Several customers who weld long frames and beams have asked us for a robot welding cell with a positioner. The positioner turns the work while two robot arms weld it at the same time. I expect six cells a year, at a works cost under €380,000 each and no more than €60,000 of tooling in all. We build the arms ourselves, because we promise spares for fifteen years.

The work is up to 3.5 m long and swings 1.3 m across. One end bolts to our positioner, the other runs on the customer's roller stand, which has a centre height of 762 mm. Our end sees up to 7 t straight down at its mounting face and 9 kN m out of balance, and turns at 1 rpm. Existing fixtures have eight M20 screws in four pairs on a 1,050 mm circle, and a 50 mm centring pin. Work comes down by crane, and fork trucks need the floor free along one long side. Each torch must reach both sides of the work over its whole length, travel along it at 0.5 m/s, and sag no more than 1 mm as it moves across it. Each arm carries 6 kg on an ISO 9409-1-63-4-M6 flange and welds at 350 A. One takes wire from a 200 kg drum, the other from 300 mm spools. The halls give us 12 m of length, 3.7 m under the crane, 12 t on the floor and 400 V three-phase. Expect spatter, dust and two shifts.

We have the usual machine builder's plant: cutting, folding, welding, stress relief, medium-size milling and turning, grinding and paint. Suppliers nearby do castings, forgings, gears, extrusions, mouldings, printing, springs, plating and circuit boards.

---

Masses of whole assemblies below are estimates, to be replaced by weighing.

**What the work asks of the cell**

- Positioner: 70 kN down at the mounting face, 9 kN m about the axis, 700 A of returning current.
- Torches: the far side of the work lies 650 mm beyond its axis, and torch and wrist need about 580 mm more.
- Above the work: an opening longer than 3.5 m for the crane.

**Getting two torches over the work**

1. **Arms hang from booms on two columns, which share one floor track behind the work.** An arm standing on the floor 0.4 m from the swing would need 0.4 + 1.3 + 0.58 = 2.28 m to weld the far side. A portal reaches it, but puts a second track where the fork trucks drive. Hanging above the axis, the wrist needs 1.23 m sideways. From the shoulder joint that is √(1.05² + 0.97²) = 1.43 m, and the arm has 1.82 m.

2. **Each column travels 5,510 mm on a 10,080 mm track.** One boom parks behind the headstock and the other at the track's far end. This leaves 4.0 m between faceplate and boom for the crane. A ram sliding through the column would also clear the work, but would stick out 2.35 m behind it.

3. **The boom is a tapered welded box,** 460 wide, 645 deep at the root and 377 at the tip, with 10 mm sides. Slide and arm weigh about 500 kg. Taking the weaker tip section (4.25 × 10⁸ mm⁴) all along, they bend it 4,900 × 2,980³ / (3 × 210,000 × 4.25 × 10⁸) = 0.5 mm. The column turns by 16.5 × 10⁶ × 2,000 / (210,000 × 2.2 × 10⁹) = 0.07 mrad, which adds 0.2 mm at the arm.

4. **The column leans back 360 mm up to a knee.** The slide can then retreat 360 mm further than in front of an upright column on the same foot, and the arm parks away from the work.

5. **Profile rails, not wheels.** About the front rail, boom and arm at full reach tip with 0.8 × 1.08 + 0.5 × 2.54 = 2.13 t m, and an arm stretched forward adds 0.1. Carriage and column hold back 1.15 × 0.52 + 1.0 × 0.67 = 1.27 t m. The rear blocks are therefore pulled upward by 0.96 / 0.94 = 1.02 t. Size 45 blocks on rails 940 mm apart hold both ways. Folded covers reach over the rails against spatter; the rack lies open beside them.

**Turning seven tonnes and returning 700 A**

6. **The faceplate sits on a slewing ring with 186 external teeth, driven by a 28-tooth pinion.** The ring's friction, taken as 2.5% of the load at the balls' 484 mm, is 0.025 × 70,000 × 0.484 = 850 N m. A gearbox straight on the axis would need 9,000 + 850 = 9,850 N m. The ring's 6.64:1 brings that down to 1,480 N m, inside a 1,700 N m planetary box. With a 32-tooth pinion that box would allow only 1,700 × 5.81 = 9,880 N m, a mere 30 N m to spare. An eccentric plate sets the backlash.

7. **The headstock is a plate box on a 1,000 × 1,130 mm base.** The load acts 55 mm in front of the base. Ignoring the headstock's own weight, that is 3.85 kN m, or 4.1 kN on the two rear anchors, 940 mm behind the base's front edge.

8. **The faceplate is insulated from the ring** by a 12 mm laminate ring and 28 sleeved M16 screws. Their heads lie 5 mm under the clamping face, so a fixture can't bridge the insulation. Four 350 A brushes take the current: 1,400 A against 700 A.

**An arm that we can cast and repair**

9. **Five sand castings make each arm.** Base and turret are cast iron. Upper arm, elbow and forearm are A356, as their weight loads the joints. At twelve arms a year, die casting would spend the tooling money on moulds. The wrist's housings are milled from 6061, and covers with awkward shapes are printed in PA12, so neither needs tooling.

10. **J1 to J3 have cycloidal reducers, J4 to J6 strain wave units.** J1, J4, J5 and the tool flange are hollow: the harness passes through J1, the torch cable through J4 and the flange, and the last motor's leads through J5.

**What each axis needs and has**

| Axis | Needs | Rated | Drive |
|---|---|---|---|
| X | 3.6 t at 1 m/s², with friction about 4 kN | 5.3 kN | 3 kW, 28:1 |
| Y | about 0.5 kN | 2 kN | 2 kW, 60:1 |
| J1 | inertia only | 900 N m | 2 kW, 120:1 |
| J2 | about 910 N m, arm level | 980 N m | 2 kW, 121:1 |
| J3 | about 260 N m, forearm level | 410 N m | 1 kW, 105:1 |
| J4 | about 35 N m | 55 N m | 400 W, belt, 50:1 |
| J5 | about 29 N m | 34 N m | 400 W, belt, 80:1 |
| J6 | 6 kg, 100 mm off axis: 6 N m | 10 N m | 100 W, 50:1 |
| Faceplate | 9,850 N m with the ring's friction | 11,000 N m | 2 kW, 320:1 and ring |

- X: 5.3 kN on a 45 mm pinion radius is 239 N m, and the gearbox takes 260. At 0.5 m/s the motor runs at 106 × 28 = 2,970 rpm.
- J2: (25 × 0.38 + 44 × 0.74 + 20 × 1.33 + 6 × 1.92 + 6 × 2.14) × 9.81 = 910 N m.
- J3: (20 × 0.57 + 6 × 1.16 + 6 × 1.38) × 9.81 = 261 N m.
- J5: 6 kg of load and about 6 kg of wrist, (6 × 0.36 + 6 × 0.13) × 9.81 = 29 N m. J4 sees the same with the wrist bent square, and the wrist beam at its side adds a little.
- Faceplate: 11,000 N m is 1,660 N m at the gearbox, which takes 1,700. 1 rpm is 2,126 rpm at the motor, and 9,850 N m then take 1.03 kW.
- Y is oversized, so that seven axes use the same type of 2 kW servo.

**Cables, wire and gas**

- Each carriage has one track chain with thirteen lines. None is thicker than 11 mm, so an 82.5 mm bend is 7.5 diameters. Welding current therefore runs in three 25 mm² leads.
- A galvanised support carries the towed run, which grows to 2.8 m.
- Cables climb inside the column and follow a second chain along the boom to the arm's base.
- The drum rides on one carriage and feeds that station's arm. Both arms have a spool cover, and the other arm takes its wire from there.

**How the pieces are made**

- Track, carriages, columns, booms and headstock: S355, sawn, laser or flame cut, and welded. Rail, rack, block and ring seats are milled after stress relief, so welding can't move them. The track's 9,450 mm bed is one weldment; our furnace and mill must take it, or it needs a middle splice.
- Covers, troughs and trays: folded sheet.
- Arm castings: sand cast on cores; the reducers' seats in base, turret and elbow are bored.
- Gears and pinion shaft: 42CrMo4, hobbed and hardened.
- Insulating ring, brush holders and feeder insulators: phenolic laminate.
- Bought: rails, racks, servos, reducers, gearboxes, bearings, chains, connectors, feeders and torches.

**Order of assembly**

1. Level and anchor the track; fit troughs, chain supports, rails and rack.
2. Run on the blocks, lay in the chains, then lower the carriages and fit their drives.
3. Bolt up columns (16 M20) and booms (23 M20). Both joints are squared and dowelled in the works.
4. Fit boom rails, rack, slide and chain.
5. Build each arm on the bench and bolt it under its slide.
6. Run the cables and close the track.
7. Set up the headstock: ring, pinion drive, backlash, insulation, faceplate, brushes.

In service, brushes are changed through the headstock's rear hatch, and the encoder battery from outside the arm's base.

**Check against the brief**

- Work 3.5 m long, 1.3 m swing: met; 4.0 m opening, 112 mm to the floor.
- Centre height 762 mm, screw circle and pin: met. The screws of a pair are drawn 10° apart; the buyer must give the fixtures' spacing.
- 7 t: to be tested, with the ring's tilting load of 70 kN × 0.08 m = 5.6 kN m confirmed by its supplier.
- 9 kN m at 1 rpm: met as calculated, with 9,850 N m needed and 11,000 N m rated; to be tested. The ring's supplier must confirm the friction, for which the drive has 2,000 N m.
- Reach on both sides: distances met, with 1.46 m of 1.82 m at the work's end; torch access to each seam to be tested.
- 0.5 m/s: met, at 2,970 rpm and 4 of 5.3 kN.
- Sag of 1 mm: 0.7 mm calculated for boom and column; to be tested with rails and joints.
- Tool flange: met. 6 kg, with the load's centre up to 150 mm ahead of the flange and 100 mm off its axis: not yet shown. J2 has 70 N m to spare on estimated masses, and the forearm's 280 mm offset, turned outward, takes some. Weigh the arm; J2 may need a larger reducer.
- 350 A each: met at 60% duty; torches are rated 350 A, and the return sockets carry 1,000 A together.
- Spool: met. Drum: fits up to 475 mm wide; the buyer must name its size, as a wider one needs a longer deck.
- Spatter, dust and two shifts: to be tested, above all at the track's open rack, which may need scrapers. The lives of blocks and reducers must be worked out.
- Spares for fifteen years: met for the pieces that we make; servos and reducers depend on their suppliers. We ask for fifteen years of supply in their orders; of any type for which a supplier won't promise that, we lay in a stock with the first cell, which ties up money.
- Free floor along one side: met; the headstock's base ends 565 mm in front of the axis. Arms reach 1.23 m out there, so guarding towards the fork trucks must still be designed.
- 10.08 m long of 12 m, 3.29 m high of 3.7 m: met.
- 12 t: missed if they include the work. Estimated 10.5 to 11.5 t without the work; to be weighed. With 7 t on the faceplate the floor carries 17.5 to 18.5 t, and the roller stand's share of the work comes on top. The buyer must say whether the 12 t include the work; if they do, headstock and roller stand need foundations of their own, which means building work in each hall. Their size and anchoring must then be worked out for the ground there.
- 400 V three-phase: not shown; cabinets and power sources, for 23.8 kW of servos and 22 kW of arcs, aren't chosen yet and must be.
- Cost and tooling: not costed; both must be, against €380,000 and €60,000, before release. Plate weldments, sand castings, printed covers and shared servos serve them.

**Weak spots I accept**

- The columns share a track, so the booms' centrelines stay at least 1,096 mm apart. Interlocks also keep the far arm off the headstock.
- The harness loop limits J3 to 195°, and the controller must keep the feeder away from the base's plugs when the arm is folded.
- The track chain has only 3 mm above it and must be ordered without camber.
- Feeding of the castings' heavy places is for the foundry to prove.

The model that follows anchors track and headstock straight to the hall's floor and has no foundations. The buyer's word on the 12 t must settle that before it is released.

design.py (build123d, millimetres) builds the pieces and their assembly, and ends with product, the parts list, where each made piece names the folder of its shop programs. Part 1 of 6:

FILE: design.py
"""Robot welding cell: two travelling columns with hanging six-axis arms on one floor track, and a headstock."""

import functools
import math
from bisect import bisect
from collections import defaultdict, namedtuple
from itertools import accumulate

from build123d import *


# ---- Track: x along it, y = 0 in its middle
TRACK_START, BED_LENGTH, END_LENGTH = -5100, 4725, 630
SPLICE_X = TRACK_START + 2 * BED_LENGTH
TRACK_LENGTH = 2 * BED_LENGTH + END_LENGTH
BEAM_Y = 470
SOLE_W, SOLE_T, WEB_H, WEB_T, CAP_W, CAP_T = 180, 20, 140, 20, 170, 24
CAP_Z = SOLE_T + WEB_H
RAIL_Z = CAP_Z + CAP_T
TIE_W, TIE_PITCH, END_TIE = 200, BED_LENGTH / 6, 450
TIE_L = 2 * BEAM_Y - SOLE_W
CAP_L, LAND_H = BED_LENGTH / 3, 4  # caps are milled after welding, in lengths that one set-up covers
ANCHOR_Y, ANCHOR_HOLE = 345, 25  # in the cross ties, clear of the caps, so that the floor is drilled through them
JACK_OFF, JACK_L, JACK_ACCESS = 55, 50, 25
STIFFENER_W, STIFFENER_T, SPLICE_T = 65, 10, 20
COVER_L, COVER_Y, COVER_TOP, COVER_ROOF, COVER_LIP = TRACK_LENGTH / 4, 563, 336, 153, 38
COVER_PITCH, COVER_SCREW_Y, COVER_GAP = 315, 540, 3
SHEET_T, SHEET_R = 3, 4
TROUGH_L, TROUGH_W, TROUGH_H, TROUGH_Y, LANE_OFF = BED_LENGTH / 2, 430, 60, 95, 110
POST_W, POST_T, POST_H, POST_Y, STOP_BEAM_Z = 100, 60, 320, -200, 120
X_BUFFER_Z, FLAG_SIZE, X_FLAG_Y, SWITCH_SIDE = 290, (100, 60, 20), 355, 40
FLAG_BEYOND = (FLAG_SIZE[0] + SWITCH_SIDE) / 2  # a switch comes to its flag's edge where the controller's range ends
Guide = namedtuple("Guide", "width height pitch screw sink total block_w body_w flange length steel holes_x holes_y thread")
GUIDE_45 = Guide(45, 38, 105, 12, 17, 60, 120, 86, 22, 171, 129, 80, 100, 12)  # ISO 12090 size 45, long flanged block
GUIDE_35 = Guide(34, 29, 80, 8, 12, 48, 100, 68, 18, 138, 106, 62, 82, 10)  # ISO 12090 size 35, long flanged block
RACK_MODULE, RACK_SIDE, RACK_HOLE, PINION_TEETH, PINION_W = 3, 29, 17, 30, 28
PINION_R = RACK_MODULE * PINION_TEETH / 2
PINION_HUB_D, PINION_L, RACK_BACKLASH = 55, 45, 0.1  # the key bears over teeth and hub
X_RACK_Y, X_RACK_PITCH, Y_RACK_PITCH = -382, 225, 200
RACK_BACK = RACK_SIDE - RACK_MODULE
FELT_TEETH, FELT_W, FELT_AXLE, FELT_DROP = 18, 25, 12, {"X": 30, "Y": 21}
FELT_R = RACK_MODULE * FELT_TEETH / 2

# ---- Stations: u runs outward from the boom's middle, along the track
STATIONS = {"near": (1591, 1), "far": (-125, -1)}  # x of the boom, and the way that u points
X_RANGE = {"near": (-3750, 1760), "far": (-3130, 2380)}
Y_RANGE = (-2290, 60)
# The carriages share the track, and the folded far arm must stand off the headstock: the controllers' interlocks move these first
FIRST = {"near X": {"far X": X_RANGE["far"][0]}, "far X": {"near X": X_RANGE["near"][1]}, "far Y": {"far X": 200}}
PLATE_T, HEAVY_T = 29, 39  # as machined
BOX_IN, BOX_OUT, BOX_Y, WALL_T = -340, 1045, 380, 15
CARRIAGE_Z, CARRIAGE_Y, CARRIAGE_END = RAIL_Z + GUIDE_45.total, 535, 1350
CARRIAGE_T, LANE_DEPTH = 35, 3  # the blocks' lanes and the gearbox's seat are milled this deep after welding
BELLY_Z = CARRIAGE_Z - LANE_DEPTH
BOX_Z = BELLY_Z + CARRIAGE_T
X_BLOCKS, X_DRIVE, X_TOW, X_SWITCH = (-220, 920), (1210, X_RACK_Y + PINION_R), -290, 0
CROSS_WALLS = (BOX_IN, 275, 570, BOX_OUT - WALL_T)
DECK_IN, DECK_OUT, DECK_Y, DECK_TOP = -370, 1080, 455, 615
WALL_H = DECK_TOP - PLATE_T - BOX_Z
PLATFORM_OUT, PLATFORM_Y, JUNCTION_AT = 290, 1000, (130, 560)
STRIKER_Y, STRIKER_SIZE, FENDER_L, FENDER_T = -100, (20, 320, 75), 260, 20
X_FLAG_Z = CAP_Z + 2 - LANE_DEPTH
CLOSEST = STATIONS["near"][0] + X_RANGE["near"][0] - STATIONS["far"][0] - X_RANGE["far"][0]  # from boom to boom
GAP_SWITCH = (-300, -200)  # under the near carriage: it stops both when they come closer
DRUM_AT, DRUM_FLATS, DRUM_H, DRUM_OUTLET_H = (845, 215), 470, 700, 50
CLEAT_SIZE = (180, 60, 10)
FOOT_IN, FOOT_OUT, FOOT_Y, FOOT_BOLT_Y = -345, 605, 425, 392
COLUMN_Z = DECK_TOP + PLATE_T
COLUMN_HALF, COLUMN_FRONT, COLUMN_REAR, COLUMN_LEAN = 290, 20, 700, 360
KNEE_Z, FLARE_Z, FLARE_U, EAVES_Z, COLUMN_TOP, RIDGE_Y = 1800, 1630, 582, 2990, 3288, 235
SKIN_T, INSET, DIAPHRAGM_T, COLUMN_DIAPHRAGMS = 12, 10, 10, (1850, 2400, 2900)
COLUMN_INSIDE = COLUMN_HALF - WALL_T
LEAN = math.atan2(COLUMN_LEAN, KNEE_Z - COLUMN_Z)
FLARE = math.atan2(FLARE_U - COLUMN_HALF, FLARE_Z - COLUMN_Z)
ROOF = math.atan2(COLUMN_TOP - EAVES_Z, COLUMN_REAR - RIDGE_Y)
HAND_HOLE, CABLE_WINDOW, GLANDS = (-108, 941), (392, 2735), ((397, 2185), (397, 2120))
COLUMN_STOP, STOP_SCREWS, STOP_PORT = (-200, 780), (50, 90), 34  # an emergency stop on the back of each column
SEAT_Y, SEAT_Z, SEAT_RIBS, GROOVE_W, GROOVE_DEPTH = 15, 2180, 10, 12, 2
FLANGE_Z, FLANGE_TOP = 2200, 3085
BOOM_TIP, BOOM_ROOT, BOOM_HALF, BOOM_Z, TIP_TOP, ROOT_TOP = -3397, SEAT_Y - HEAVY_T, 230, 2375, 2752, 3020
BOOM_T, BOOM_FLOOR_Z, BOOM_DIAPHRAGMS = 10, 2385, (-2550, -1700, -850)
BOOM_L, BOOM_INSIDE = BOOM_ROOT - BOOM_TIP, BOOM_HALF - BOOM_T
BOOM_SLOPE = math.atan2(ROOT_TOP - TIP_TOP, BOOM_L)
PAD_START, Y_RAIL_L, PAD_W, PAD_T, PAD_SHOULDER, Y_RAIL_X = -3360, 3200, 60, 19, 3, 165
PAD_L = Y_RAIL_L / 2  # pads are milled after welding like the track's caps, and end where the cutter clears the flange
PAD_Z = BOOM_FLOOR_Z - PAD_T
TIP_BAR, TIP_BAR_Z, STOP_SIZE, STOP_U = (340, 50, 20), 2400, (60, 160, 40), 55
SLIDE_TOP = PAD_Z - GUIDE_35.total
SLIDE_Z = SLIDE_TOP - HEAVY_T
SLIDE_FRONT, SLIDE_REAR, SLIDE_HALF = -1080, -140, 250
Y_BLOCKS, Y_DRIVE, Y_SWITCH, Y_BUFFER_Z, ARM_Y = (-980, -330), -280, (85, -700), 2298, -715
TRAY_U, TRAY_W, TRAY_H, TRAY_LIP, TRAY_Z, TRAY_FRONT, TRAY_L, TRAY_ARMS = 450, 200, 70, 17, 2825, -1460, 1755, (-1400, -330)
TOW_ARMS, TOW_START, TOW_SIZE, TOW_SCREWS = (-1050, -410), 130, (420, 60, 20), (150, 225)
Chain = namedtuple("Chain", "height radius moving fixed pitch pad")
Y_CHAIN, X_CHAIN, CHAIN_W, CHAIN_SCREWS = Chain(65, 271.6, 1235, 1850, 67, 6), Chain(50, 82.5, None, None, 67, 3), 180, (-83, 83)
# A track chain is fixed in the middle of its carriage's travel, and has one straight link to spare at either end of it
X_CHAINS = {STATIONS[name][1]: X_CHAIN._replace(moving=high / 2 + X_CHAIN.pitch, fixed=X_CHAIN.pitch - low / 2) for name, (low, high) in X_RANGE.items()}
X_FIXED_END = {side: x + side * X_TOW + X_CHAINS[side].moving - X_CHAINS[side].fixed for x, side in STATIONS.values()}
X_TOW_Z = BELLY_Z - X_CHAIN.pad - X_CHAIN.height / 2
SUPPORT_L, SUPPORT_W, SUPPORT_T, SUPPORT_BEHIND, SUPPORT_GAP = 1600, 200, 5, 75, 3  # carries the towed run behind the fixed end
RAMP_L, RAMP_ANGLE, RAMP_R, STAND_L, STAND_PITCH, STAND_ACCESS = 50, 20, 8, 60, 750, 40
SUPPORT_X = {side: x - SUPPORT_BEHIND - SUPPORT_L / 2 for side, x in X_FIXED_END.items()}
STAND_H = X_TOW_Z - X_CHAIN.height / 2 - SUPPORT_GAP - SUPPORT_T - SHEET_T - SOLE_T
CLINCH_HOLE = 8.7  # for a self-clinching nut M6

# ---- Headstock: from the floor under the middle of its front face
HEAD_AT = (-985, -3015, 0)
HEAD_HALF, HEAD_TOP, HEAD_BOX_TOP, HEAD_CORNER, FRONT_T = 550, 1852, 1725, (100, 115), 30
HEAD_FOOT_DEPTH, HEAD_TOP_DEPTH, HEAD_BASE = 735, 585, (-950, 50, 565)
HEAD_INSIDE = HEAD_HALF - INSET - WALL_T
HEAD_RAKE = math.atan2(HEAD_FOOT_DEPTH - HEAD_TOP_DEPTH, HEAD_BOX_TOP - HEAVY_T)
HEAD_BACK_L = (HEAD_BOX_TOP - WALL_T - HEAVY_T - SKIN_T * math.sin(HEAD_RAKE)) / math.cos(HEAD_RAKE)
HATCH, HEAD_RIBS = (800, 1450), (180, 1190)
LIFT_EYE, LIFT_EYE_D = (398, 1788), 75
FACE_Z, FACE_D, FACE_T, FACE_CIRCLE, FACE_PIN_CIRCLE = 762, 1160, 44, 1050, 1000
RING_MODULE, RING_TEETH, DRIVE_TEETH = 6, 186, 28
RING_H, RING_BORE, RING_CIRCLE, RING_RACE_R, RING_SPIGOT = 56, 860, 910, 484, (990, 4)
RECESS, INSULATION_D, INSULATION_T, FACE_GROOVE = 3, 1096, 12, 4
FACE_SINK, FACE_SLEEVE_L = 27, 24  # the insulated screws' heads lie well under the face, out of a fixture's reach
RING_FRONT = RING_H - RECESS
FACE_BACK = RING_FRONT + INSULATION_T - FACE_GROOVE
DRIVE_Z = FACE_Z + RING_MODULE * (RING_TEETH + DRIVE_TEETH) / 2
GUARD_R, GUARD_WALL, GUARD_H, GUARD_LID = 120, 14, 68, 5
SHROUD_R, SHROUD_H, SHROUD_ARC = 574, 57, 346
HOUSING_BACK, BRUSH_CIRCLE, BRUSH_D = -156, 600, 40
ECCENTRIC_D, ECCENTRIC_CIRCLE, THROW, SWING = 360, 312, 3, 8  # 8 degrees either way move the pinion 0.4 into or out of mesh
HOUSING_FACE = RECESS - FRONT_T - PLATE_T

# ---- Arm, as it would stand on the floor: z up from the base face, x to its front
J2_X, J2_Z, UPPER_L, J4_Z, FORE_L, FLANGE_H = 185, 550, 760, 280, 1025, 207
POSES = {"near": (87, 1), "far": (90, 3)}  # the upper arm leans back from upright; the forearm rises from level
# J2 counts from upright. J3 counts from the forearm folded along the upper arm, and ends short of the harness loop behind the elbow
J1_RANGE, J2_RANGE, J3_RANGE = (-170, 170), (-90, 155), (-2, 193)
OVERRUN, LUG_HALF, STOP_ARC, STOP_RISE, STOP_ROOT = 1.5, 7, 20, 4, 15  # the hard stops of J2 and J3
J2_STOP_RADII, J3_STOP_RADII = (128, 145), (101, 113)
DOG_HALF, STOP_PIN_X, STOP_COLLAR_H = 22, 222, 20
UPPER_Y, UPPER_T, HUB_FLOOR, PRESSURE_RING_T = 100, 105, 22, 5
UPPER_COVER, UPPER_COVER_X, UPPER_LAND, UPPER_HAND_HOLE = (490, 124, 20), 385, 104, 70
BASE_SIDE, BASE_FLANGE, BASE_BOLTS, BASE_R, BASE_DECK, BASE_TOP, BASE_REAR = 440, 24, 360, 205, 202, 226, -385
J1_SEAT, J1_MOTOR, PANEL_Z = 223, -100, 88
TURRET_R, TURRET_Z, TURRET_FLOOR, TURRET_TOP, SHOULDER_R = 200, 230, 295, 320, 150
MOTOR_Y, ELBOW_R, ELBOW_REAR, ELBOW_FRONT, J4_MOTOR_Z, J4_PLATE_T = -4, 115, -40, 160, 180, 10
HOOD_R, HOOD_FRONT, HOOD_TOP = 168, 36, 388
SPOOL_BOSS, SPOOL_AT, SPOOL_POST, SPOOL_SEAT, SPOOL_ARM_T, SPOOL_R = (18, 600), (-25, 690), (30, 50, 160), -22, 15, 172
FORE_ROOT, FORE_NOSE, BEAM_FACE, BEAM_T, BEAM_FLOOR, BEAM_WALL, J5_MOTOR_X = 201, 735, 140, 50, 10, 11, 655
WRIST_R, WRIST_SIDE, WRIST_WALL, CASE_Z, CASE_H, CASE_R, CASE_FLOOR, LID_T = 55, 52, 10, 140, 28, 55, 8, 12
J6_MODULE, J6_TEETH, J6_GEAR_Z, J6_GEAR_W, J6_BEARING_Z = 1.5, 56, 152, 12, 178
J6_OFFSET = J6_MODULE * J6_TEETH
SHELF_Z, SHELF_T, SHELF_HALF, SHELF_END, FEEDER_X = 132, 12, 80, -330, -255
INSULATOR_SIZE = (150, 124, 3)  # keeps the welding voltage off the arm
STOCK, DRAFT, RIDGE, GATE_FLAT = 3, 2, 1.2, 1.5  # on the castings; RIDGE is the draft of faces that the parting crosses

# ---- Drives
Servo = namedtuple("Servo", "name side length flange pilot spigot circle screw shaft reach key grams")
SERVO_3000 = Servo("3 kW", 130, 310, 12, 110, 6, 145, 8, 22, 55, 6, 16000)
SERVO_2000 = Servo("2 kW", 130, 190, 12, 110, 6, 145, 8, 22, 55, 6, 10000)
SERVO_1000 = Servo("1 kW", 130, 165, 12, 110, 6, 145, 8, 22, 55, 6, 7500)
SERVO_400 = Servo("400 W", 60, 125, 7, 50, 3, 70, 5, 14, 30, 5, 1700)
SERVO_100 = Servo("100 W", 40, 80, 5, 30, 2.5, 46, 4, 8, 20, 3, 600)
Cycloid = namedtuple("Cycloid", "name d height circle screw count out_d out_circle out_screw out_count ratio grams")
CYCLOID_J1 = Cycloid("J1", 320, 75, 290, 10, 12, 150, 116, 12, 8, 120, 26000)
CYCLOID_J2 = Cycloid("J2", 244, 76, 224, 10, 12, 160, 125, 12, 12, 121, 17400)
CYCLOID_J3 = Cycloid("J3", 190, 70, 174, 8, 8, 125, 95, 10, 8, 105, 9300)
Wave = namedtuple("Wave", "name size ratio d flange circle screw body depth out_z length bore shaft out_d out_circle out_count out_screw in_d in_circle in_screw grams")
WAVE_J4 = Wave("J4", 32, 50, 147, 11, 132, 5, 115, 32.5, 25, 65.5, 36, 44, 97, 72, 12, 5, 54, 45, 4, (3060, 900, 400))
WAVE_J5 = Wave("J5", 20, 80, 95, 8, 84, 3, 74, 25.5, 19, 51.5, 21, 26, 62, 46, 8, 4, 34, 27.5, 3, (938, 276, 120))
WRIST_FACE = BEAM_FACE - WAVE_J5.out_z
WAVE_SPIGOT = 1.8  # enters the recess of a strain wave reducer's output
X_RATIO, Y_RATIO, FACE_RATIO, J6_RATIO = 28, 60, 320, 50
GEARBOX_H, GEARBOX_PILOT, GEARBOX_CIRCLE, GEARBOX_FLANGE, GEARBOX_REACH = 105, 110, 165, 15, 86
BIG_GEARBOX_H, BIG_GEARBOX_CIRCLE = 220, 235
GEARHEAD_SIDE, GEARHEAD_H, GEARHEAD_PILOT, GEARHEAD_CIRCLE, GEARHEAD_SCREW, GEARHEAD_CUP = 60, 45, 50, 70, 5, 43  # strain wave gear size 17, on a 60 servo flange
SMALL_PULLEY, LARGE_PULLEY, PULLEY_W, PULLEY_HUB, BELT_W = 24.9, 31.3, 14, 20, 9  # HTD 5M, 32 and 40 teeth: outer radii
PLAY, TURNED_PLAY = 0.04, 0.16  # of a ground and of a turned pilot in its seat, taken off the pilot
DIAMOND_PRESS, DIAMOND_PLAY, DIAMOND_LAND, DIAMOND_WAIST = 0.02, 0.02, 0.25, 0.8  # of a diamond pin, shank p6 and head f7; land and waist are shares of its diameter
TAKE_UP = 1.5  # a belt's motor slides this far either way

# ---- Connectors. Each service has a size of its own, so that no plug fits another's socket
Connector = namedtuple("Connector", "socket plug shell flange screws ring length")
MOTOR_PORT = Connector("Motor socket", "Motor plug", 40, 60, 48, 52, 105)
SIGNAL_PORT = Connector("Socket", "Plug", 32, 52, 40, 44, 105)
WELDING_PORT = Connector("Welding socket", "Welding plug", 22, 42, 32, 36, 105)  # EN 60974-12, 13 mm pin
FEEDER_PORT = Connector("Feeder socket", "Feeder plug", 16, 32, 24, 24, 60)
# An arm's six motors share a heavy-duty rectangular connector; the flange, screws and cut-out are those of housing size 16B
POWER_FLANGE, POWER_SCREWS, POWER_WINDOW, POWER_INSERT = (113, 43, 4), (103, 32), (86, 35, 3), (82, 33)
POWER_SHELL, POWER_SEAM, POWER_TOP, POWER_TAIL, POWER_LEVER_T = (90, 43, 5), 29, 105, 135, 2
POWER_LEADS = {1: (7, 0), 2: (22, 0), 3: (-8, -9), 4: (-8, 9), 5: (-22, -9), 6: (-22, 9)}  # J1 and J2 have a module each, J3 to J6 share a double one

# ---- ISO metric screws
PITCH = {3: 0.5, 4: 0.7, 5: 0.8, 6: 1, 8: 1.25, 10: 1.5, 12: 1.75, 16: 2, 20: 2.5, 22: 1.5, 32: 1.5, 40: 1.5}
CLEARANCE = {3: 3.4, 4: 4.5, 5: 5.5, 6: 6.6, 8: 9, 10: 11, 12: 13.5, 16: 17.5, 20: 22}
HEAD_D = {3: 5.5, 4: 7, 5: 8.5, 6: 10, 8: 13, 10: 16, 12: 18, 16: 24, 20: 30}
KEY_FLATS = {3: 2.5, 4: 3, 5: 4, 6: 5, 8: 6, 10: 8, 12: 10, 16: 14, 20: 17}
LEAD_IN, REAM_STOCK = 0.5, 0.3

UP, DOWN, EAST, WEST, NORTH, SOUTH = (0, 0, 1), (0, 0, -1), (1, 0, 0), (-1, 0, 0), (0, 1, 0), (0, -1, 0)
ON_BASE = (Align.CENTER, Align.CENTER, Align.MIN)


# ======== Patterns and holes

Bore = namedtuple("Bore", "kind at along d depth head sink", defaults=(0, 0))


def row(length, pitch):
    """Evenly spaced places along a length, the first half a pitch in."""
    return [pitch * (k + 0.5) for k in range(round(length / pitch))]


def ring(d, count, start=0, centre=(0, 0)):
    turns = [math.radians(start + 360 * k / count) for k in range(count)]
    return [(centre[0] + d / 2 * math.cos(t), centre[1] + d / 2 * math.sin(t)) for t in turns]


def corners(a, b, centre=(0, 0)):
    return [(centre[0] + i * a / 2, centre[1] + j * b / 2) for i in (-1, 1) for j in (-1, 1)]


def bores(kind, d, spots, level, depth, along=DOWN, head=0, sink=0):
    """Holes that start in the plane at level; spots are the two other coordinates, in the order x, y, z.
    Kinds: drill, ream, pin (reamed blind), tap (blind), tap through, seat (a finished bore with a lead-in), face (a milled flat or clearance),
    mark (a drilled dimple)."""
    axis = [abs(v) for v in along].index(1)
    return [Bore(kind, (*s[:axis], level, *s[axis:]), along, d, depth, head, sink) for s in spots]


def clear(m, spots, level, depth, along=DOWN, sink=0):
    return bores("drill", CLEARANCE[m], spots, level, depth, along, (HEAD_D[m] + (0.5 if m < 5 else 2)) * bool(sink), sink)


def tapped(m, spots, level, depth, along=DOWN):
    return bores("tap", m, spots, level, depth, along)


def tapped_through(m, spots, level, depth, along=DOWN):
    return bores("tap through", m, spots, level, depth, along)


def zero_mark(spot, level, along=DOWN):
    """One of the two dimples that stand in line when a wrist axis is at zero."""
    return bores("mark", 3, [spot], level, 1.5, along)


def drill(holes):
    """Cuts the holes into the part that is being built."""
    alike = defaultdict(list)
    for h in holes:
        alike[h._replace(at=None)].append(Plane(h.at, z_dir=h.along).location)
    for h, places in alike.items():
        r = h.d / 2
        mouth = [(h.head / 2, 0), (h.head / 2, h.sink), (r, h.sink)] if h.sink else [(r + LEAD_IN, 0), (r, LEAD_IN)] if h.kind == "seat" else [(r, 0)]
        floor = [(0, h.depth)]
        if h.kind == "tap":
            core, end = r - PITCH[h.d] / 2, h.depth + 2 * PITCH[h.d]
            floor = [(core, h.depth), (core, end), (0, end + 0.6 * core)]
        if h.kind == "pin":
            core, end = r - REAM_STOCK / 2, h.depth + 1
            floor = [(core, h.depth), (core, end), (0, end + 0.6 * core)]
        if h.kind == "mark":
            floor = [(0, h.depth + 0.6 * r)]
        cutter = turned([(0, 0), *mouth, (r, h.depth), *floor])
        with Locations(*places):
            add(cutter, mode=Mode.SUBTRACT)


def socket_screws(sockets):
    return [p for port, at in sockets for p in corners(port.screws, port.screws, at)]


def socket_windows(sockets):
    return [(*at, port.shell + 2) for port, at in sockets]


def threads(holes, male=False):
    """The tapped holes of a bought unit, or the studs that fill them, as the product lists them."""
    return [{"male": male, "d": h.d, "pitch": PITCH[h.d], "from": h.at, "to": tuple(Vector(h.at) + Vector(h.along) * h.depth)} for h in holes if h.kind.startswith("tap")]


# ======== Shapes that many pieces share

def turned(profile, holes=()):
    """A profile of (radius, z) revolved about z."""
    with BuildPart() as part:
        with BuildSketch(Plane.XZ):
            Polygon(*profile, align=None)
        revolve(axis=Axis.Z)
        drill(holes)
    return part.part


def tube(bore, d, z0, z1):
    return [(bore / 2, z0), (d / 2, z0), (d / 2, z1), (bore / 2, z1)]


def span(x0, x1, y0, y1):
    return [(x0, y0), (x1, y0), (x1, y1), (x0, y1)]


def block(x0, x1, y0, y1, z0, z1, mode=Mode.ADD):
    """Adds a box between these faces to the part that is being built."""
    with Locations((x0, y0, z0)):
        Box(x1 - x0, y1 - y0, z1 - z0, align=Align.MIN, mode=mode)


def boss(at, along, d, length, taper=0, mode=Mode.ADD):
    """Adds a round boss, with draft if it tapers, to the part that is being built."""
    with Locations(Plane(at, z_dir=along)):
        if taper:
            Cone(d / 2, d / 2 - length * math.tan(math.radians(taper)), length, align=ON_BASE, mode=mode)
        else:
            Cylinder(d / 2, length, align=ON_BASE, mode=mode)


def plate(outline, t, holes=(), windows=()):
    """A flat plate on z = 0. Windows are (x, y, width, height, corner radius), or (x, y, diameter)."""
    with BuildPart() as part:
        with BuildSketch():
            Polygon(*outline, align=None)
            for x, y, *size in windows:
                with Locations((x, y)):
                    if len(size) == 1:
                        Circle(size[0] / 2, mode=Mode.SUBTRACT)
                    else:
                        RectangleRounded(*size, mode=Mode.SUBTRACT)
        extrude(amount=t, dir=UP)
        drill(holes)
    return part.part


def bar(size, holes=()):
    return plate(span(-size[0] / 2, size[0] / 2, -size[1] / 2, size[1] / 2), size[2], holes)


def channel(x0, x1, width, left, right, holes, lip=0):
    """Folded sheet along x: its web lies on z = 0, its legs stand left high at -y and right high at +y, and their lips turn outward."""
    w, t = width / 2, SHEET_T
    leg = lambda h: [(w, 0), *([(w, h - t), (w + lip, h - t)] if lip else []), (w + lip, h), (w - t, h), (w - t, t)]
    with BuildPart() as part:
        with BuildSketch(Plane.YZ.offset(x0)) as profile:
            Polygon(*leg(right), *[(-y, z) for y, z in leg(left)[::-1]], align=None)
            for r, bends in ((SHEET_R, [(w - t, t), (w, right - t)]), (SHEET_R + t, [(w, 0), (w - t, right)])):
                fillet([v for v in profile.vertices() if any(math.dist((abs(v.X), v.Y), p) < 1e-6 for p in bends[:2 if lip else 1])], r)
        extrude(amount=x1 - x0, dir=EAST)
        drill(holes)
    return part.part


def gear_outline(module, teeth, backlash):
    """Involute teeth of 20 degrees, one of them on +x."""
    pitch_r, pressure = module * teeth / 2, math.radians(20)
    base, root, tip = pitch_r * math.cos(pressure), pitch_r - 1.25 * module, pitch_r + module
    low = max(base, root)

    def flank(r, middle, side):
        roll, root_fillet = math.acos(min(base / r, 1)), 0.7 * max(low - r, 0) / r
        half = (math.pi * module / 2 - backlash) / (2 * pitch_r) + math.tan(pressure) - pressure - math.tan(roll) + roll + root_fillet
        return r * math.cos(middle + side * half), r * math.sin(middle + side * half)

    edges, step = [], 2 * math.pi / teeth
    for a in (k * step for k in range(teeth)):
        for side in (-1, 1):
            edges.append(Edge.make_three_point_arc(*(flank(r, a, side) for r in (low, (low + tip) / 2, tip))))
            if low > root:
                edges.append(Edge.make_line(flank(root, a, side), flank(low, a, side)))
        edges += [Edge.make_line(flank(tip, a, -1), flank(tip, a, 1)), Edge.make_line(flank(root, a, 1), flank(root, a + step, -1))]
    return Face(Wire(edges))


def keyed_bore(d, key, z0, z1, both=False):
    """Cuts a bore with its DIN 6885 keyway on +x, or one on both sides, into the part that is being built."""
    floor = key_top(d, key) + 0.3
    boss((0, 0, z0), UP, d, z1 - z0, mode=Mode.SUBTRACT)
    block(-floor * both, floor, -key / 2, key / 2, z0, z1, Mode.SUBTRACT)


def key_top(d, key):
    return d / 2 + {3: 1.2, 4: 1.5, 5: 2, 6: 2.5, 10: 3, 20: 4.5}[key]


def section(x, y0, y1, z0, z1, n, mid, slope):
    """The outline across x: y0 to y1 wide at the parting mid, z0 to z1 high; n is 2 for an ellipse, 6 for nearly square."""
    y, half, edges = (y0 + y1) / 2, (y1 - y0) / 2, []
    for high in (z1 - mid, z0 - mid):
        lean = min(slope * abs(high), 0.6 * half)
        turns = [k * math.pi / 400 for k in range(401)]
        rise = [abs(math.sin(t)) ** (2 / n) if 0 < k < 400 else 0 for k, t in enumerate(turns)]
        fine = [Vector(x, y + (half - lean * r) * math.copysign(abs(math.cos(t)) ** (2 / n), math.cos(t)), mid + high * r) for t, r in zip(turns, rise)]
        run = [0, *accumulate((b - a).length for a, b in zip(fine, fine[1:]))]
        spots = [(bisect(run, s := run[-1] * k / 12) - 1, s) for k in range(1, 12)]
        points = [fine[0], *(fine[i] + (fine[i + 1] - fine[i]) * ((s - run[i]) / (run[i + 1] - run[i])) for i, s in spots), fine[-1]]
        ways = [Vector(0, -lean, way * high).normalized() * (run[-1] / 12) for way in (1, -1)]
        edges.append(Edge.make_spline(points, ways, parameters=list(range(13)), scale=False))
    return Wire(edges)


def barrel_end(s, depth):
    """Rows that close the end s as a barrel about z."""
    x, y0, y1, z0, z1, n, mid = s
    y, out = (y0 + y1) / 2, []
    for f in (0.12, 0.2, 0.3, 0.4, 0.5, 0.6, 0.7, 0.8, 0.87, 0.93, 0.97, 0.99, 1):
        fz = 1 - (1 - f) ** 4 * 1.3
        out.append((x + depth * (1 - math.sqrt(1 - f * f)), y + (y0 - y) * f, y + (y1 - y) * f, mid + (z0 - mid) * fz, mid + (z1 - mid) * fz, n, mid))
    return out


def even(rows):
    """Rows at even steps, on curves that pass through the given ones and never overshoot them."""
    steps = [math.hypot(b[0] - a[0], max(abs(v - u) for u, v in zip(a[1:5], b[1:5]))) for a, b in zip(rows, rows[1:])]
    rates = [[(v - u) / h for u, v in zip(a, b)] for a, b, h in zip(rows, rows[1:], steps)]
    slopes = [rates[0], *([2 * p * q / (p + q) if p * q > 0 else 0 for p, q in zip(a, b)] for a, b in zip(rates, rates[1:])), rates[-1]]
    out, count = [], min(max(round(sum(steps) / 15), 20), 40)
    for i in range(count):
        s, k = i * sum(steps) / (count - 1), 0
        while k < len(steps) - 1 and s > steps[k]:
            s, k = s - steps[k], k + 1
        t, h = s / steps[k], steps[k]
        out.append([(1 + 2 * t) * (1 - t) ** 2 * a + t * (1 - t) ** 2 * h * p + t * t * (3 - 2 * t) * b + t * t * (t - 1) * h * q for a, b, p, q in zip(rows[k], rows[k + 1], slopes[k], slopes[k + 1])])
    return out


def flowing(rows, at=Plane.XY, start=0, end=0):
    """A smooth, drafted solid along x through rows (x, y0, y1, z0, z1, n, mid); start and end close it as barrels of that radius."""
    rows = even([*(barrel_end(rows[0], start) if start else rows[:1]), *rows[1:-1], *(barrel_end(rows[-1], -end)[::-1] if end else rows[-1:])])
    near = [(rows[max(k - 1, 0)], rows[min(k + 1, len(rows) - 1)]) for k in range(len(rows))]
    steep = [min(math.hypot(1, max(abs(b[1] - a[1]), abs(b[2] - a[2])) / (b[0] - a[0])), 4) for a, b in near]
    return Solid.make_loft([at * section(*r, math.tan(math.radians(DRAFT)) * s) for r, s in zip(rows, steep)])


def draft_end(at, faces, pull, reach=400):
    """Trims the part that is being built to a ridge through at, so that the end which faces that way draws along pull."""
    back = reach * math.tan(math.radians(RIDGE))
    with BuildSketch(Plane(at, x_dir=faces, z_dir=Vector(faces).cross(Vector(pull)))) as wedge:
        Polygon((0, 0), (-back, -reach), (50, -reach), (50, reach), (-back, reach), align=None)
    extrude(wedge.sketch, amount=reach, both=True, mode=Mode.SUBTRACT)


def drafted_web(outline, corner, y0, y1):
    """Adds a web with this outline in x and z, drafted both ways from y = 0, to the casting that is being built."""
    with BuildSketch(Plane.XZ) as web:
        Polygon(*outline, align=None)
        fillet(web.vertices(), corner)
    extrude(web.sketch, amount=-y0, taper=DRAFT)
    extrude(web.sketch, amount=-y1, taper=DRAFT)


def drafted_barrel(x, z, r, y0, y1, edge):
    """A barrel about y, drafted both ways from y = 0, with rounded rims."""
    slope = math.tan(math.radians(DRAFT))
    with BuildPart() as barrel:
        with BuildSketch(Plane((x, 0, z))) as half:
            Polygon((0, y0), (r + y0 * slope, y0), (r, 0), (r - y1 * slope, y1), (0, y1), align=None)
            fillet([v for v in half.vertices() if v.X > 1 and abs(v.Y) > 1], edge)
        revolve(axis=Axis((x, 0, z), NORTH))
    return barrel.part


# ======== Track

def tie_places(length):
    return [END_TIE] if length == END_LENGTH else row(length, TIE_PITCH)


def sole_holes(length):
    return tapped_through(20, [(x, -JACK_OFF) for x in tie_places(length)], SOLE_T, SOLE_T)


def make_track_sole(length):
    return plate(span(0, length, -SOLE_W / 2, SOLE_W / 2), SOLE_T, sole_holes(length))


def make_track_web(length):
    return plate(span(0, length - SPLICE_T, 0, WEB_H), WEB_T)


def cap_holes(length):
    """Either beam takes rail, rack and cover; the levelling screws and their key pass the large holes."""
    lines = ((GUIDE_45.screw, GUIDE_45.pitch, 0), (8, X_RACK_PITCH, BEAM_Y + X_RACK_Y - RACK_HOLE), (6, COVER_PITCH, BEAM_Y - COVER_SCREW_Y))
    jacks = sorted({(x, -JACK_OFF) for tie in tie_places(length) for x in (tie, length - tie)})
    return [h for m, pitch, y in lines for h in tapped_through(m, [(x, y) for x in row(length, pitch)], CAP_T, CAP_T)] + bores("drill", JACK_ACCESS, jacks, CAP_T, CAP_T)


CAP_LAND = (GUIDE_45.width / 2, BEAM_Y + X_RACK_Y - RACK_BACK)


def guide_seat(length, width, t, land, height, holes):
    """A bar with a raised land, whose edges are the datum that a rail or rack is pushed against."""
    with BuildPart() as seat:
        block(0, length, -width / 2, width / 2, 0, t)
        block(0, length, *land, t, t + height)
        drill(holes)
    return seat.part


def make_track_cap(length):
    return guide_seat(length, CAP_W, CAP_T, CAP_LAND, LAND_H, cap_holes(length))


SPLICE_HOLES = clear(16, corners(110, 70), SPLICE_T, SPLICE_T)


def make_end_plate(holes=()):
    """Notched for the cover's lip."""
    half = [(CAP_W / 2, -WEB_H / 2), (CAP_W / 2, WEB_H / 2 - 10), (50, WEB_H / 2 - 10), (50, WEB_H / 2)]
    return plate(half + [(-x, y) for x, y in half[::-1]], SPLICE_T, holes)


def make_splice_plate():
    return make_end_plate(SPLICE_HOLES)


TIE_ANCHORS = bores("drill", ANCHOR_HOLE, [(0, -ANCHOR_Y), (0, ANCHOR_Y)], SOLE_T, SOLE_T)
TIE_HOLES = tapped_through(6, [(0, TROUGH_Y)], SOLE_T, SOLE_T) + TIE_ANCHORS


def make_cross_tie():
    return bar((TIE_W, TIE_L, SOLE_T), TIE_HOLES)


def make_stiffener():
    return plate([(12, 0), (STIFFENER_W, 0), (STIFFENER_W, WEB_H), (12, WEB_H), (0, WEB_H - 12), (0, 12)], STIFFENER_T)


COVER_W = COVER_TOP - CAP_Z + SHEET_T
COVER_HOLES = clear(6, [(x, COVER_Y - COVER_SCREW_Y) for x in row(COVER_L, COVER_PITCH)], COVER_W / 2, SHEET_T, SOUTH)
COVER_FOLD = (COVER_GAP / 2, COVER_L - COVER_GAP / 2, COVER_W, COVER_ROOF, COVER_LIP, COVER_HOLES)
TROUGH_HOLES = clear(6, [(x, 0) for x in row(TROUGH_L, TIE_PITCH)], SHEET_T, SHEET_T)
STANDS = [(k * STAND_PITCH, 0) for k in (-1, 0, 1)]
TROUGH_NUTS = [(start[side] - TRACK_START + x, side * LANE_OFF + y) for side in (1, -1)
               for start, spots in ((X_FIXED_END, [(0, y) for y in CHAIN_SCREWS]), (SUPPORT_X, STANDS)) for x, y in spots]
TROUGH_CHAIN_HOLES = bores("drill", CLINCH_HOLE, [(x % TROUGH_L, y) for x, y in TROUGH_NUTS], SHEET_T, SHEET_T)  # for the chains' fixed ends and supports
TROUGH_FOLD = (COVER_GAP / 2, TROUGH_L - COVER_GAP / 2, TROUGH_W, TROUGH_H, TROUGH_H, TROUGH_HOLES + TROUGH_CHAIN_HOLES)


def make_track_cover():
    return channel(*COVER_FOLD)


def make_chain_trough():
    return channel(*TROUGH_FOLD)


STAND_HOLES = clear(6, [(0, 0)], SHEET_T, SHEET_T)
STAND_FOLD = (-STAND_L / 2, STAND_L / 2, CHAIN_W, STAND_H, STAND_H, STAND_HOLES)
SUPPORT_HOLES = bores("drill", STAND_ACCESS, STANDS, SUPPORT_T, SUPPORT_T)  # for the stands' screws and their driver


def make_chain_support_stand():
    """The cables from the cabinets pass between its legs."""
    return channel(*STAND_FOLD)


def make_chain_support():
    """A track chain's side links slide on it, and come up over the ramp at either end."""
    slope, t = math.radians(RAMP_ANGLE), SUPPORT_T
    crest, root = (SUPPORT_L / 2, t), (SUPPORT_L / 2 - t * math.tan(slope / 2), 0)
    tip = (crest[0] + RAMP_L * math.cos(slope), t - RAMP_L * math.sin(slope))
    half = [crest, tip, (tip[0] - t * math.sin(slope), tip[1] - t * math.cos(slope)), root]
    with BuildPart() as support:
        with BuildSketch(Plane.XZ) as profile:
            Polygon(*half, *[(-x, z) for x, z in half[::-1]], align=None)
            for bend, r in ((root, RAMP_R), (crest, RAMP_R + t)):
                fillet([v for v in profile.vertices() if math.dist((abs(v.X), v.Y), bend) < 1e-6], r)
        extrude(amount=SUPPORT_W / 2, both=True)
        drill(SUPPORT_HOLES)
    return support.part


POST_HOLES = tapped_through(16, [(0, X_BUFFER_Z - SOLE_T)], POST_T, POST_T)


def make_buffer_post():
    return plate(span(-POST_W / 2, POST_W / 2, 0, POST_H), POST_T, POST_HOLES)


def make_stop_beam():
    """Backs the post, and takes a crash into both beams."""
    return bar((POST_W, 2 * BEAM_Y - CAP_W, POST_T))


def make_limit_flag():
    return bar(FLAG_SIZE)


# ======== Carriage

def block_spots(guide, centres, along_x=True):
    size = (guide.holes_x, guide.holes_y) if along_x else (guide.holes_y, guide.holes_x)
    return [p for c in centres for p in corners(*size, c)]


X_BLOCK_AT = [(u, y) for u in X_BLOCKS for y in (-BEAM_Y, BEAM_Y)]
X_BLOCK_HOLES = clear(12, block_spots(GUIDE_45, X_BLOCK_AT), CARRIAGE_T, CARRIAGE_T)
X_TOW_HOLES = {side: clear(8, [(X_TOW, TROUGH_Y + side * LANE_OFF + y) for y in CHAIN_SCREWS], CARRIAGE_T, CARRIAGE_T) for side in (1, -1)}
X_GREASE, X_FELT, LANE_Y = (1150, -120), (1085, X_RACK_Y + FELT_R), BEAM_Y - GUIDE_45.block_w / 2
LANES = ((-CARRIAGE_Y, -LANE_Y), (LANE_Y - 1, CARRIAGE_Y))  # the blocks on the rack's side lie against their lane's edge
CARRIAGE_SEAT = bores("seat", GEARBOX_PILOT, [X_DRIVE], CARRIAGE_T - LANE_DEPTH, CARRIAGE_T - LANE_DEPTH)
CARRIAGE_FLAT = bores("face", 194, [X_DRIVE], CARRIAGE_T, LANE_DEPTH)
CARRIAGE_THREADS = (tapped_through(10, [*ring(GEARBOX_CIRCLE, 4, 0, X_DRIVE), X_FELT], CARRIAGE_T, CARRIAGE_T)
                    + tapped_through(6, [(x + dx, y) for x, y in ((X_SWITCH, X_FLAG_Y), X_GREASE) for dx in (-30, 30)], CARRIAGE_T, CARRIAGE_T))
GAP_SWITCH_THREADS = tapped_through(6, [(GAP_SWITCH[0], GAP_SWITCH[1] + dy) for dy in (-30, 30)], CARRIAGE_T, CARRIAGE_T)


def make_carriage_base(side):
    ear, inner, outer = STRIKER_Y + STRIKER_SIZE[1] / 2, BOX_IN - INSET, BOX_OUT + INSET
    outline = [(inner, -CARRIAGE_Y), (outer, -CARRIAGE_Y), (CARRIAGE_END, -440), (CARRIAGE_END, ear), (outer + 60, ear), (outer, ear + 60), (outer, CARRIAGE_Y), (inner, CARRIAGE_Y)]
    windows = [(-10, 30, 480, 560, 40), (-160, 290, 180, 140, 20), (800, 30, 360, 560, 40)]
    with BuildPart() as base:
        add(plate(outline, CARRIAGE_T, X_BLOCK_HOLES + X_TOW_HOLES[side] + CARRIAGE_THREADS + CARRIAGE_FLAT + CARRIAGE_SEAT, windows))
        for lane in LANES:
            block(inner, CARRIAGE_END, *lane, 0, LANE_DEPTH, Mode.SUBTRACT)
        if side < 0:
            mirror(about=Plane.YZ, mode=Mode.REPLACE)
        else:
            drill(GAP_SWITCH_THREADS)
    return base.part


def make_carriage_front():
    return plate(span(BOX_IN, BOX_OUT, 0, WALL_H), WALL_T)


def make_carriage_rear():
    return plate(span(BOX_IN, BOX_OUT, 0, WALL_H), WALL_T, windows=[(JUNCTION_AT[0], 170, 220, 130, 25)])  # cable way


def make_carriage_cross_wall():
    w = BOX_Y - WALL_T
    return plate(span(-w, w, 0, WALL_H), WALL_T, windows=[(-25, 75, 165, 110, 10)])


FOOT_BOLTS = [(FOOT_IN + 35 + x, y) for x in row(880, 110) for y in (-FOOT_BOLT_Y, FOOT_BOLT_Y)]
FOOT_DOWELS = [(FOOT_IN + 35, -FOOT_BOLT_Y), (FOOT_OUT - 35, -FOOT_BOLT_Y)]
JUNCTION_SCREWS = corners(250, 120, JUNCTION_AT)
UNDER_DECK = [(u, y) for u, y in block_spots(GUIDE_45, X_BLOCK_AT) if abs(y) < DECK_Y or y > 0 and u < PLATFORM_OUT] + [h.at[:2] for side in (1, -1) for h in X_TOW_HOLES[side]]
DECK_ACCESS = bores("drill", 20, UNDER_DECK, PLATE_T, PLATE_T)  # for the screws of blocks and chain, and their key
DECK_HOLES = (tapped_through(20, FOOT_BOLTS, PLATE_T, PLATE_T) + bores("ream", 16, FOOT_DOWELS, PLATE_T, PLATE_T)
              + tapped_through(8, JUNCTION_SCREWS, PLATE_T, PLATE_T) + DECK_ACCESS)


def make_deck():
    outline = [(DECK_IN, -DECK_Y), (DECK_OUT, -DECK_Y), (DECK_OUT, DECK_Y), (PLATFORM_OUT, DECK_Y), (PLATFORM_OUT, PLATFORM_Y), (DECK_IN, PLATFORM_Y)]
    return plate(outline, PLATE_T, DECK_HOLES, [(*JUNCTION_AT, 200, 90, 30), (0, 0, 380, 440, 60)])


def make_drum_cleat():
    return bar(CLEAT_SIZE)


def make_platform_rib():
    return plate([(BOX_Y, -100), (PLATFORM_Y - INSET, -80), (PLATFORM_Y - INSET, 0), (BOX_Y, 0)], WALL_T)


STRIKER_HOLES = tapped_through(16, [(100, 0)], STRIKER_SIZE[0], STRIKER_SIZE[0])


def make_striker():
    return bar((*STRIKER_SIZE[1:], STRIKER_SIZE[0]), STRIKER_HOLES)


FENDER_END = BOX_IN - INSET - FENDER_L


def make_fender():
    return bar((FENDER_L, STRIKER_SIZE[1], FENDER_T))


def make_fender_flag():
    """Hangs under the fender, and reaches under the near carriage's switch; drawn in u and z."""
    heel, tip, top = FENDER_END + FLAG_SIZE[0], SWITCH_SIDE / 2 - GAP_SWITCH[0] - CLOSEST, X_FLAG_Z + FLAG_SIZE[2]
    root, sole = BOX_Z - FENDER_T, top - FLAG_SIZE[1]
    return plate([(heel, root), (FENDER_END, root), (FENDER_END, top), (tip, top), (tip, sole), (heel, sole)], FLAG_SIZE[2])


# ======== Column

FOOT_HOLES = clear(20, FOOT_BOLTS, PLATE_T, PLATE_T)
FOOT_PINS = bores("ream", 16, FOOT_DOWELS, PLATE_T, PLATE_T)
HEAD_OUTLINE = [(COLUMN_REAR, KNEE_Z), (COLUMN_REAR, EAVES_Z), (RIDGE_Y, COLUMN_TOP), (COLUMN_FRONT, COLUMN_TOP), (COLUMN_FRONT, KNEE_Z)]
GLAND_HOLES = tapped_through(20, GLANDS, WALL_T, WALL_T)


def set_back(z):
    """How far the leaning part of the column stands in front of its upper part at this height."""
    return (KNEE_Z - z) * math.tan(LEAN)

def make_column_foot():
    return plate(span(FOOT_IN, FOOT_OUT, -FOOT_Y, FOOT_Y), PLATE_T, FOOT_HOLES + FOOT_PINS, [(130, 0, 640, 480, 60)])


def make_column_inner_side():
    foot = [(y - COLUMN_LEAN, COLUMN_Z) for y in (COLUMN_FRONT, COLUMN_REAR)]
    return plate(foot + HEAD_OUTLINE, WALL_T, windows=[(*HAND_HOLE, 125, 165, 55)])


def make_column_outer_side():
    foot = [(y - set_back(FLARE_Z), FLARE_Z) for y in (COLUMN_FRONT, COLUMN_REAR)]
    return plate(foot + HEAD_OUTLINE, WALL_T, GLAND_HOLES, [(*CABLE_WINDOW, 230, 110, 35)])


def make_column_flare():
    """Drawn on its outer face, from the foot plate up the slope."""
    low, high = WALL_T * math.tan(FLARE), (FLARE_Z - COLUMN_Z) / math.cos(FLARE)
    edge = lambda y, s: (y - set_back(COLUMN_Z + s * math.cos(FLARE)), s)
    return plate([edge(COLUMN_FRONT, low), edge(COLUMN_REAR, low), edge(COLUMN_REAR, high), edge(COLUMN_FRONT, high)], WALL_T)


def leaning_wall(holes=(), windows=()):
    """Drawn on its forward face, from the foot plate up the slope."""
    low, high = SKIN_T * math.tan(LEAN), (KNEE_Z - COLUMN_Z) / math.cos(LEAN)
    flare_foot = FLARE_U - WALL_T / math.cos(FLARE)
    bend = (flare_foot - COLUMN_INSIDE) / math.tan(FLARE) / math.cos(LEAN)
    outline = [(-COLUMN_INSIDE, low), (flare_foot - low * math.cos(LEAN) * math.tan(FLARE), low), (COLUMN_INSIDE, bend), (COLUMN_INSIDE, high), (-COLUMN_INSIDE, high)]
    return plate(outline, SKIN_T, holes, windows)


def make_column_lower_front():
    return leaning_wall()


COLUMN_STOP_HOLES = tapped_through(4, corners(*STOP_SCREWS, COLUMN_STOP), SKIN_T, SKIN_T)


def make_column_lower_rear():
    return leaning_wall(COLUMN_STOP_HOLES, [(JUNCTION_AT[0], 400, 220, 240, 40), (*COLUMN_STOP, STOP_PORT)])  # cable ways


def make_column_upper_front():
    return plate(span(-COLUMN_INSIDE, COLUMN_INSIDE, KNEE_Z, SEAT_Z), SKIN_T)


def make_column_upper_rear():
    return plate(span(-COLUMN_INSIDE, COLUMN_INSIDE, KNEE_Z, ROOF_LOW), SKIN_T)


ROOF_HIGH = COLUMN_TOP - INSET - SKIN_T
ROOF_RUN = COLUMN_REAR - INSET - SKIN_T - (RIDGE_Y - INSET)
ROOF_LOW = ROOF_HIGH - ROOF_RUN * math.tan(ROOF)


def make_column_roof():
    return plate(span(-COLUMN_INSIDE, COLUMN_INSIDE, 0, ROOF_RUN / math.cos(ROOF)), SKIN_T)


def make_column_cap():
    return plate(span(-COLUMN_INSIDE, COLUMN_INSIDE, SEAT_Y + HEAVY_T, RIDGE_Y - INSET), SKIN_T)


def make_column_diaphragm():
    return plate(span(-COLUMN_INSIDE, COLUMN_INSIDE, SEAT_Y + HEAVY_T, COLUMN_REAR - INSET - SKIN_T), DIAPHRAGM_T, windows=[(0, 380, 360, 380, 60)])


BOOM_BOLTS = [(u, FLANGE_Z + z) for u in (-255, 255) for z in row(800, 100)] + [(x - 297.5, FLANGE_TOP - 28) for x in row(595, 85)]
BOOM_DOWELS = [(u, FLANGE_Z + 35) for u in (-180, 180)]
SEAT_HOLES = tapped_through(20, BOOM_BOLTS, HEAVY_T, HEAVY_T)
SEAT_GROOVES = [2 * COLUMN_INSIDE * (k / SEAT_RIBS - 0.5) for k in range(1, SEAT_RIBS)]


def make_boom_seat():
    with BuildPart() as seat:
        add(plate(span(-COLUMN_INSIDE, COLUMN_INSIDE, SEAT_Z, COLUMN_TOP), HEAVY_T, SEAT_HOLES + BOOM_PINS))
        with BuildSketch(Plane.XY.offset(HEAVY_T)):
            with Locations(*[(u, COLUMN_TOP) for u in SEAT_GROOVES]):
                SlotCenterToCenter(2 * (COLUMN_TOP - FLANGE_TOP), GROOVE_W, rotation=90)
        extrude(amount=-GROOVE_DEPTH, mode=Mode.SUBTRACT)
    return seat.part


# ======== Boom and slide

FLANGE_HOLES = clear(20, BOOM_BOLTS, HEAVY_T, HEAVY_T)
BOOM_PINS = bores("ream", 16, BOOM_DOWELS, HEAVY_T, HEAVY_T)
FLANGE_BUFFER = tapped_through(10, [(0, Y_BUFFER_Z)], HEAVY_T, HEAVY_T)


def make_boom_flange():
    return plate(span(-COLUMN_HALF, COLUMN_HALF, FLANGE_Z, FLANGE_TOP), HEAVY_T, FLANGE_HOLES + BOOM_PINS + FLANGE_BUFFER, [(0, 2700, 300, 440, 60)])


def make_boom_side():
    return plate([(BOOM_TIP, BOOM_Z), (BOOM_ROOT, BOOM_Z), (BOOM_ROOT, ROOT_TOP), (BOOM_TIP, TIP_TOP)], BOOM_T)


def make_boom_floor():
    return plate(span(-BOOM_INSIDE, BOOM_INSIDE, BOOM_TIP, BOOM_ROOT), WALL_T)


def under_boom_top(y):
    return TIP_TOP - BOOM_T / math.cos(BOOM_SLOPE) + (y - BOOM_TIP) * math.tan(BOOM_SLOPE)


def make_boom_top():
    return plate(span(-BOOM_INSIDE, BOOM_INSIDE, BOOM_T * math.tan(BOOM_SLOPE), BOOM_L / math.cos(BOOM_SLOPE)), BOOM_T)


def make_boom_diaphragm(y):
    height = under_boom_top(y) - BOOM_FLOOR_Z - WALL_T
    return plate(span(-BOOM_INSIDE, BOOM_INSIDE, 0, height), DIAPHRAGM_T, windows=[(0, height / 2, 260, height - 180, 60)])


def make_boom_tip():
    return plate(span(-BOOM_HALF, BOOM_HALF, BOOM_Z, TIP_TOP), BOOM_T)


PAD_HOLES, RACK_PAD_HOLES = (tapped_through(8, [(x, 0) for x in row(PAD_L, pitch)], PAD_T, PAD_T) for pitch in (GUIDE_35.pitch, Y_RACK_PITCH))
PAD_LAND, RACK_PAD_LAND = (-PAD_W / 2, -GUIDE_35.width / 2), (-PAD_W / 2, RACK_HOLE - RACK_BACK)


def make_rail_pad():
    return guide_seat(PAD_L, PAD_W, PAD_T, PAD_LAND, PAD_SHOULDER, PAD_HOLES)


def make_rack_pad():
    return guide_seat(PAD_L, PAD_W, PAD_T, RACK_PAD_LAND, PAD_SHOULDER, RACK_PAD_HOLES)


TIP_BAR_HOLES = tapped_through(12, [(STOP_U + u, 0) for u in (-15, 15)], TIP_BAR[2], TIP_BAR[2])
STOP_HOLES = clear(12, [(u, 0) for u in (-15, 15)], STOP_SIZE[2], STOP_SIZE[2], sink=13)
STOP_BUFFER = tapped_through(10, [(0, Y_BUFFER_Z - TIP_BAR_Z)], STOP_SIZE[2], STOP_SIZE[2])


def make_tip_bar():
    return bar(TIP_BAR, TIP_BAR_HOLES)


def make_stop_block():
    return plate(span(-STOP_SIZE[0] / 2, STOP_SIZE[0] / 2, 30 - STOP_SIZE[1], 30), STOP_SIZE[2], STOP_HOLES + STOP_BUFFER)


TRAY_ARM_HOLES = tapped_through(6, [(TRAY_U + u, 0) for u in (-50, 50)], 30, 30)
TRAY_HOLES = clear(6, [(y - TRAY_FRONT, u) for y in TRAY_ARMS for u in (-50, 50)], SHEET_T, SHEET_T)
TRAY_CHAIN_HOLES = clear(8, [(TOW_ARMS[1] - Y_CHAIN.moving + Y_CHAIN.fixed - TRAY_FRONT, u) for u in CHAIN_SCREWS], SHEET_T, SHEET_T)  # for the chain's fixed end
TRAY_FOLD = (0, TRAY_L, TRAY_W, TRAY_H, TRAY_H, TRAY_HOLES + TRAY_CHAIN_HOLES, TRAY_LIP)


def make_tray_arm():
    return plate(span(BOOM_HALF, TRAY_U + TRAY_W / 2, -20, 20), 30, TRAY_ARM_HOLES)


def make_chain_tray():
    return channel(*TRAY_FOLD)


Y_BLOCK_AT = [(x, y) for x in (-Y_RAIL_X, Y_RAIL_X) for y in Y_BLOCKS]
Y_BLOCK_HOLES = clear(10, block_spots(GUIDE_35, Y_BLOCK_AT, along_x=False), HEAVY_T, HEAVY_T, sink=11)
BASE_DOWELS = [(140, -198), (-140, 198)]
Y_GREASE, Y_FELT = (0, -1035), (PINION_R - FELT_R, -960)
SLIDE_SEAT = bores("seat", GEARBOX_PILOT, [(0, Y_DRIVE)], HEAVY_T, HEAVY_T)
SLIDE_HOLES = (tapped_through(16, corners(BASE_BOLTS, BASE_BOLTS, (0, ARM_Y)), HEAVY_T, HEAVY_T)
               + bores("ream", 12, [(x, ARM_Y + y) for x, y in BASE_DOWELS], HEAVY_T, HEAVY_T)
               + tapped_through(10, [*ring(GEARBOX_CIRCLE, 4, 0, (0, Y_DRIVE)), Y_FELT] + [(s * u, y) for s in (-1, 1) for u in TOW_SCREWS for y in TOW_ARMS], HEAVY_T, HEAVY_T)
               + tapped_through(6, [(-x, y + d) for x, y in (Y_SWITCH, Y_GREASE) for d in (-30, 30)], HEAVY_T, HEAVY_T))


def make_slide_plate():
    """Drawn with the arm's side up."""
    return plate(span(-SLIDE_HALF, SLIDE_HALF, SLIDE_FRONT, SLIDE_REAR), HEAVY_T, SLIDE_HOLES + Y_BLOCK_HOLES + SLIDE_SEAT)


TOW_HOLES = clear(10, [(u, 0) for u in TOW_SCREWS], TOW_SIZE[2], TOW_SIZE[2])
TOW_CHAIN_HOLES = clear(8, [(TRAY_U + u, 0) for u in CHAIN_SCREWS], TOW_SIZE[2], TOW_SIZE[2])


def make_tow_arm():
    return plate(span(TOW_START, TOW_START + TOW_SIZE[0], -TOW_SIZE[1] / 2, TOW_SIZE[1] / 2), TOW_SIZE[2], TOW_HOLES + TOW_CHAIN_HOLES)


# ======== Headstock

HEAD_ANCHORS = bores("drill", ANCHOR_HOLE, [(x, y) for x in (HEAD_BASE[0] + 60, -450) for y in (-250, 400)], HEAVY_T, HEAVY_T)


def make_headstock_base():
    return plate(span(*HEAD_BASE[:2], -HEAD_BASE[2], HEAD_BASE[2]), HEAVY_T, HEAD_ANCHORS)


BRUSH_AT = ring(BRUSH_CIRCLE, 4, 45, (0, FACE_Z))
GUARD_SCREWS = [ring(2 * GUARD_R - GUARD_WALL, 1, a)[0] for a in (10, 90, 170)]
HOLDER_SCREWS, ECCENTRIC_SCREWS = [(-37, 0), (37, 0)], ring(ECCENTRIC_CIRCLE, 12, 15, (THROW, 0))
ECCENTRIC_SEAT = bores("seat", ECCENTRIC_D, [(THROW, DRIVE_Z)], 0, RECESS, UP)
BRUSH_SEATS = bores("seat", 56, BRUSH_AT, 0, FRONT_T, UP)
FRONT_RING_THREADS = tapped_through(16, ring(RING_CIRCLE, 24, 7.5, (0, FACE_Z)), FRONT_T - RECESS, FRONT_T - RECESS)
FRONT_THREADS = (tapped(6, [(y, DRIVE_Z + z) for y, z in GUARD_SCREWS], FRONT_T, 16) + tapped(12, [(y, DRIVE_Z + z) for y, z in ECCENTRIC_SCREWS], RECESS, 17, UP)
                 + tapped(6, [(y + d, z) for y, z in BRUSH_AT for d, _ in HOLDER_SCREWS], 0, 16, UP))
FRONT_CLAMP_HOLES = bores("drill", 8, ring(760, 8, 0, (0, FACE_Z)), FRONT_T, FRONT_T)  # hold it on the mill
RING_SEAT = ((RING_BORE - TURNED_PLAY) / 2, RING_RACE_R + 4)
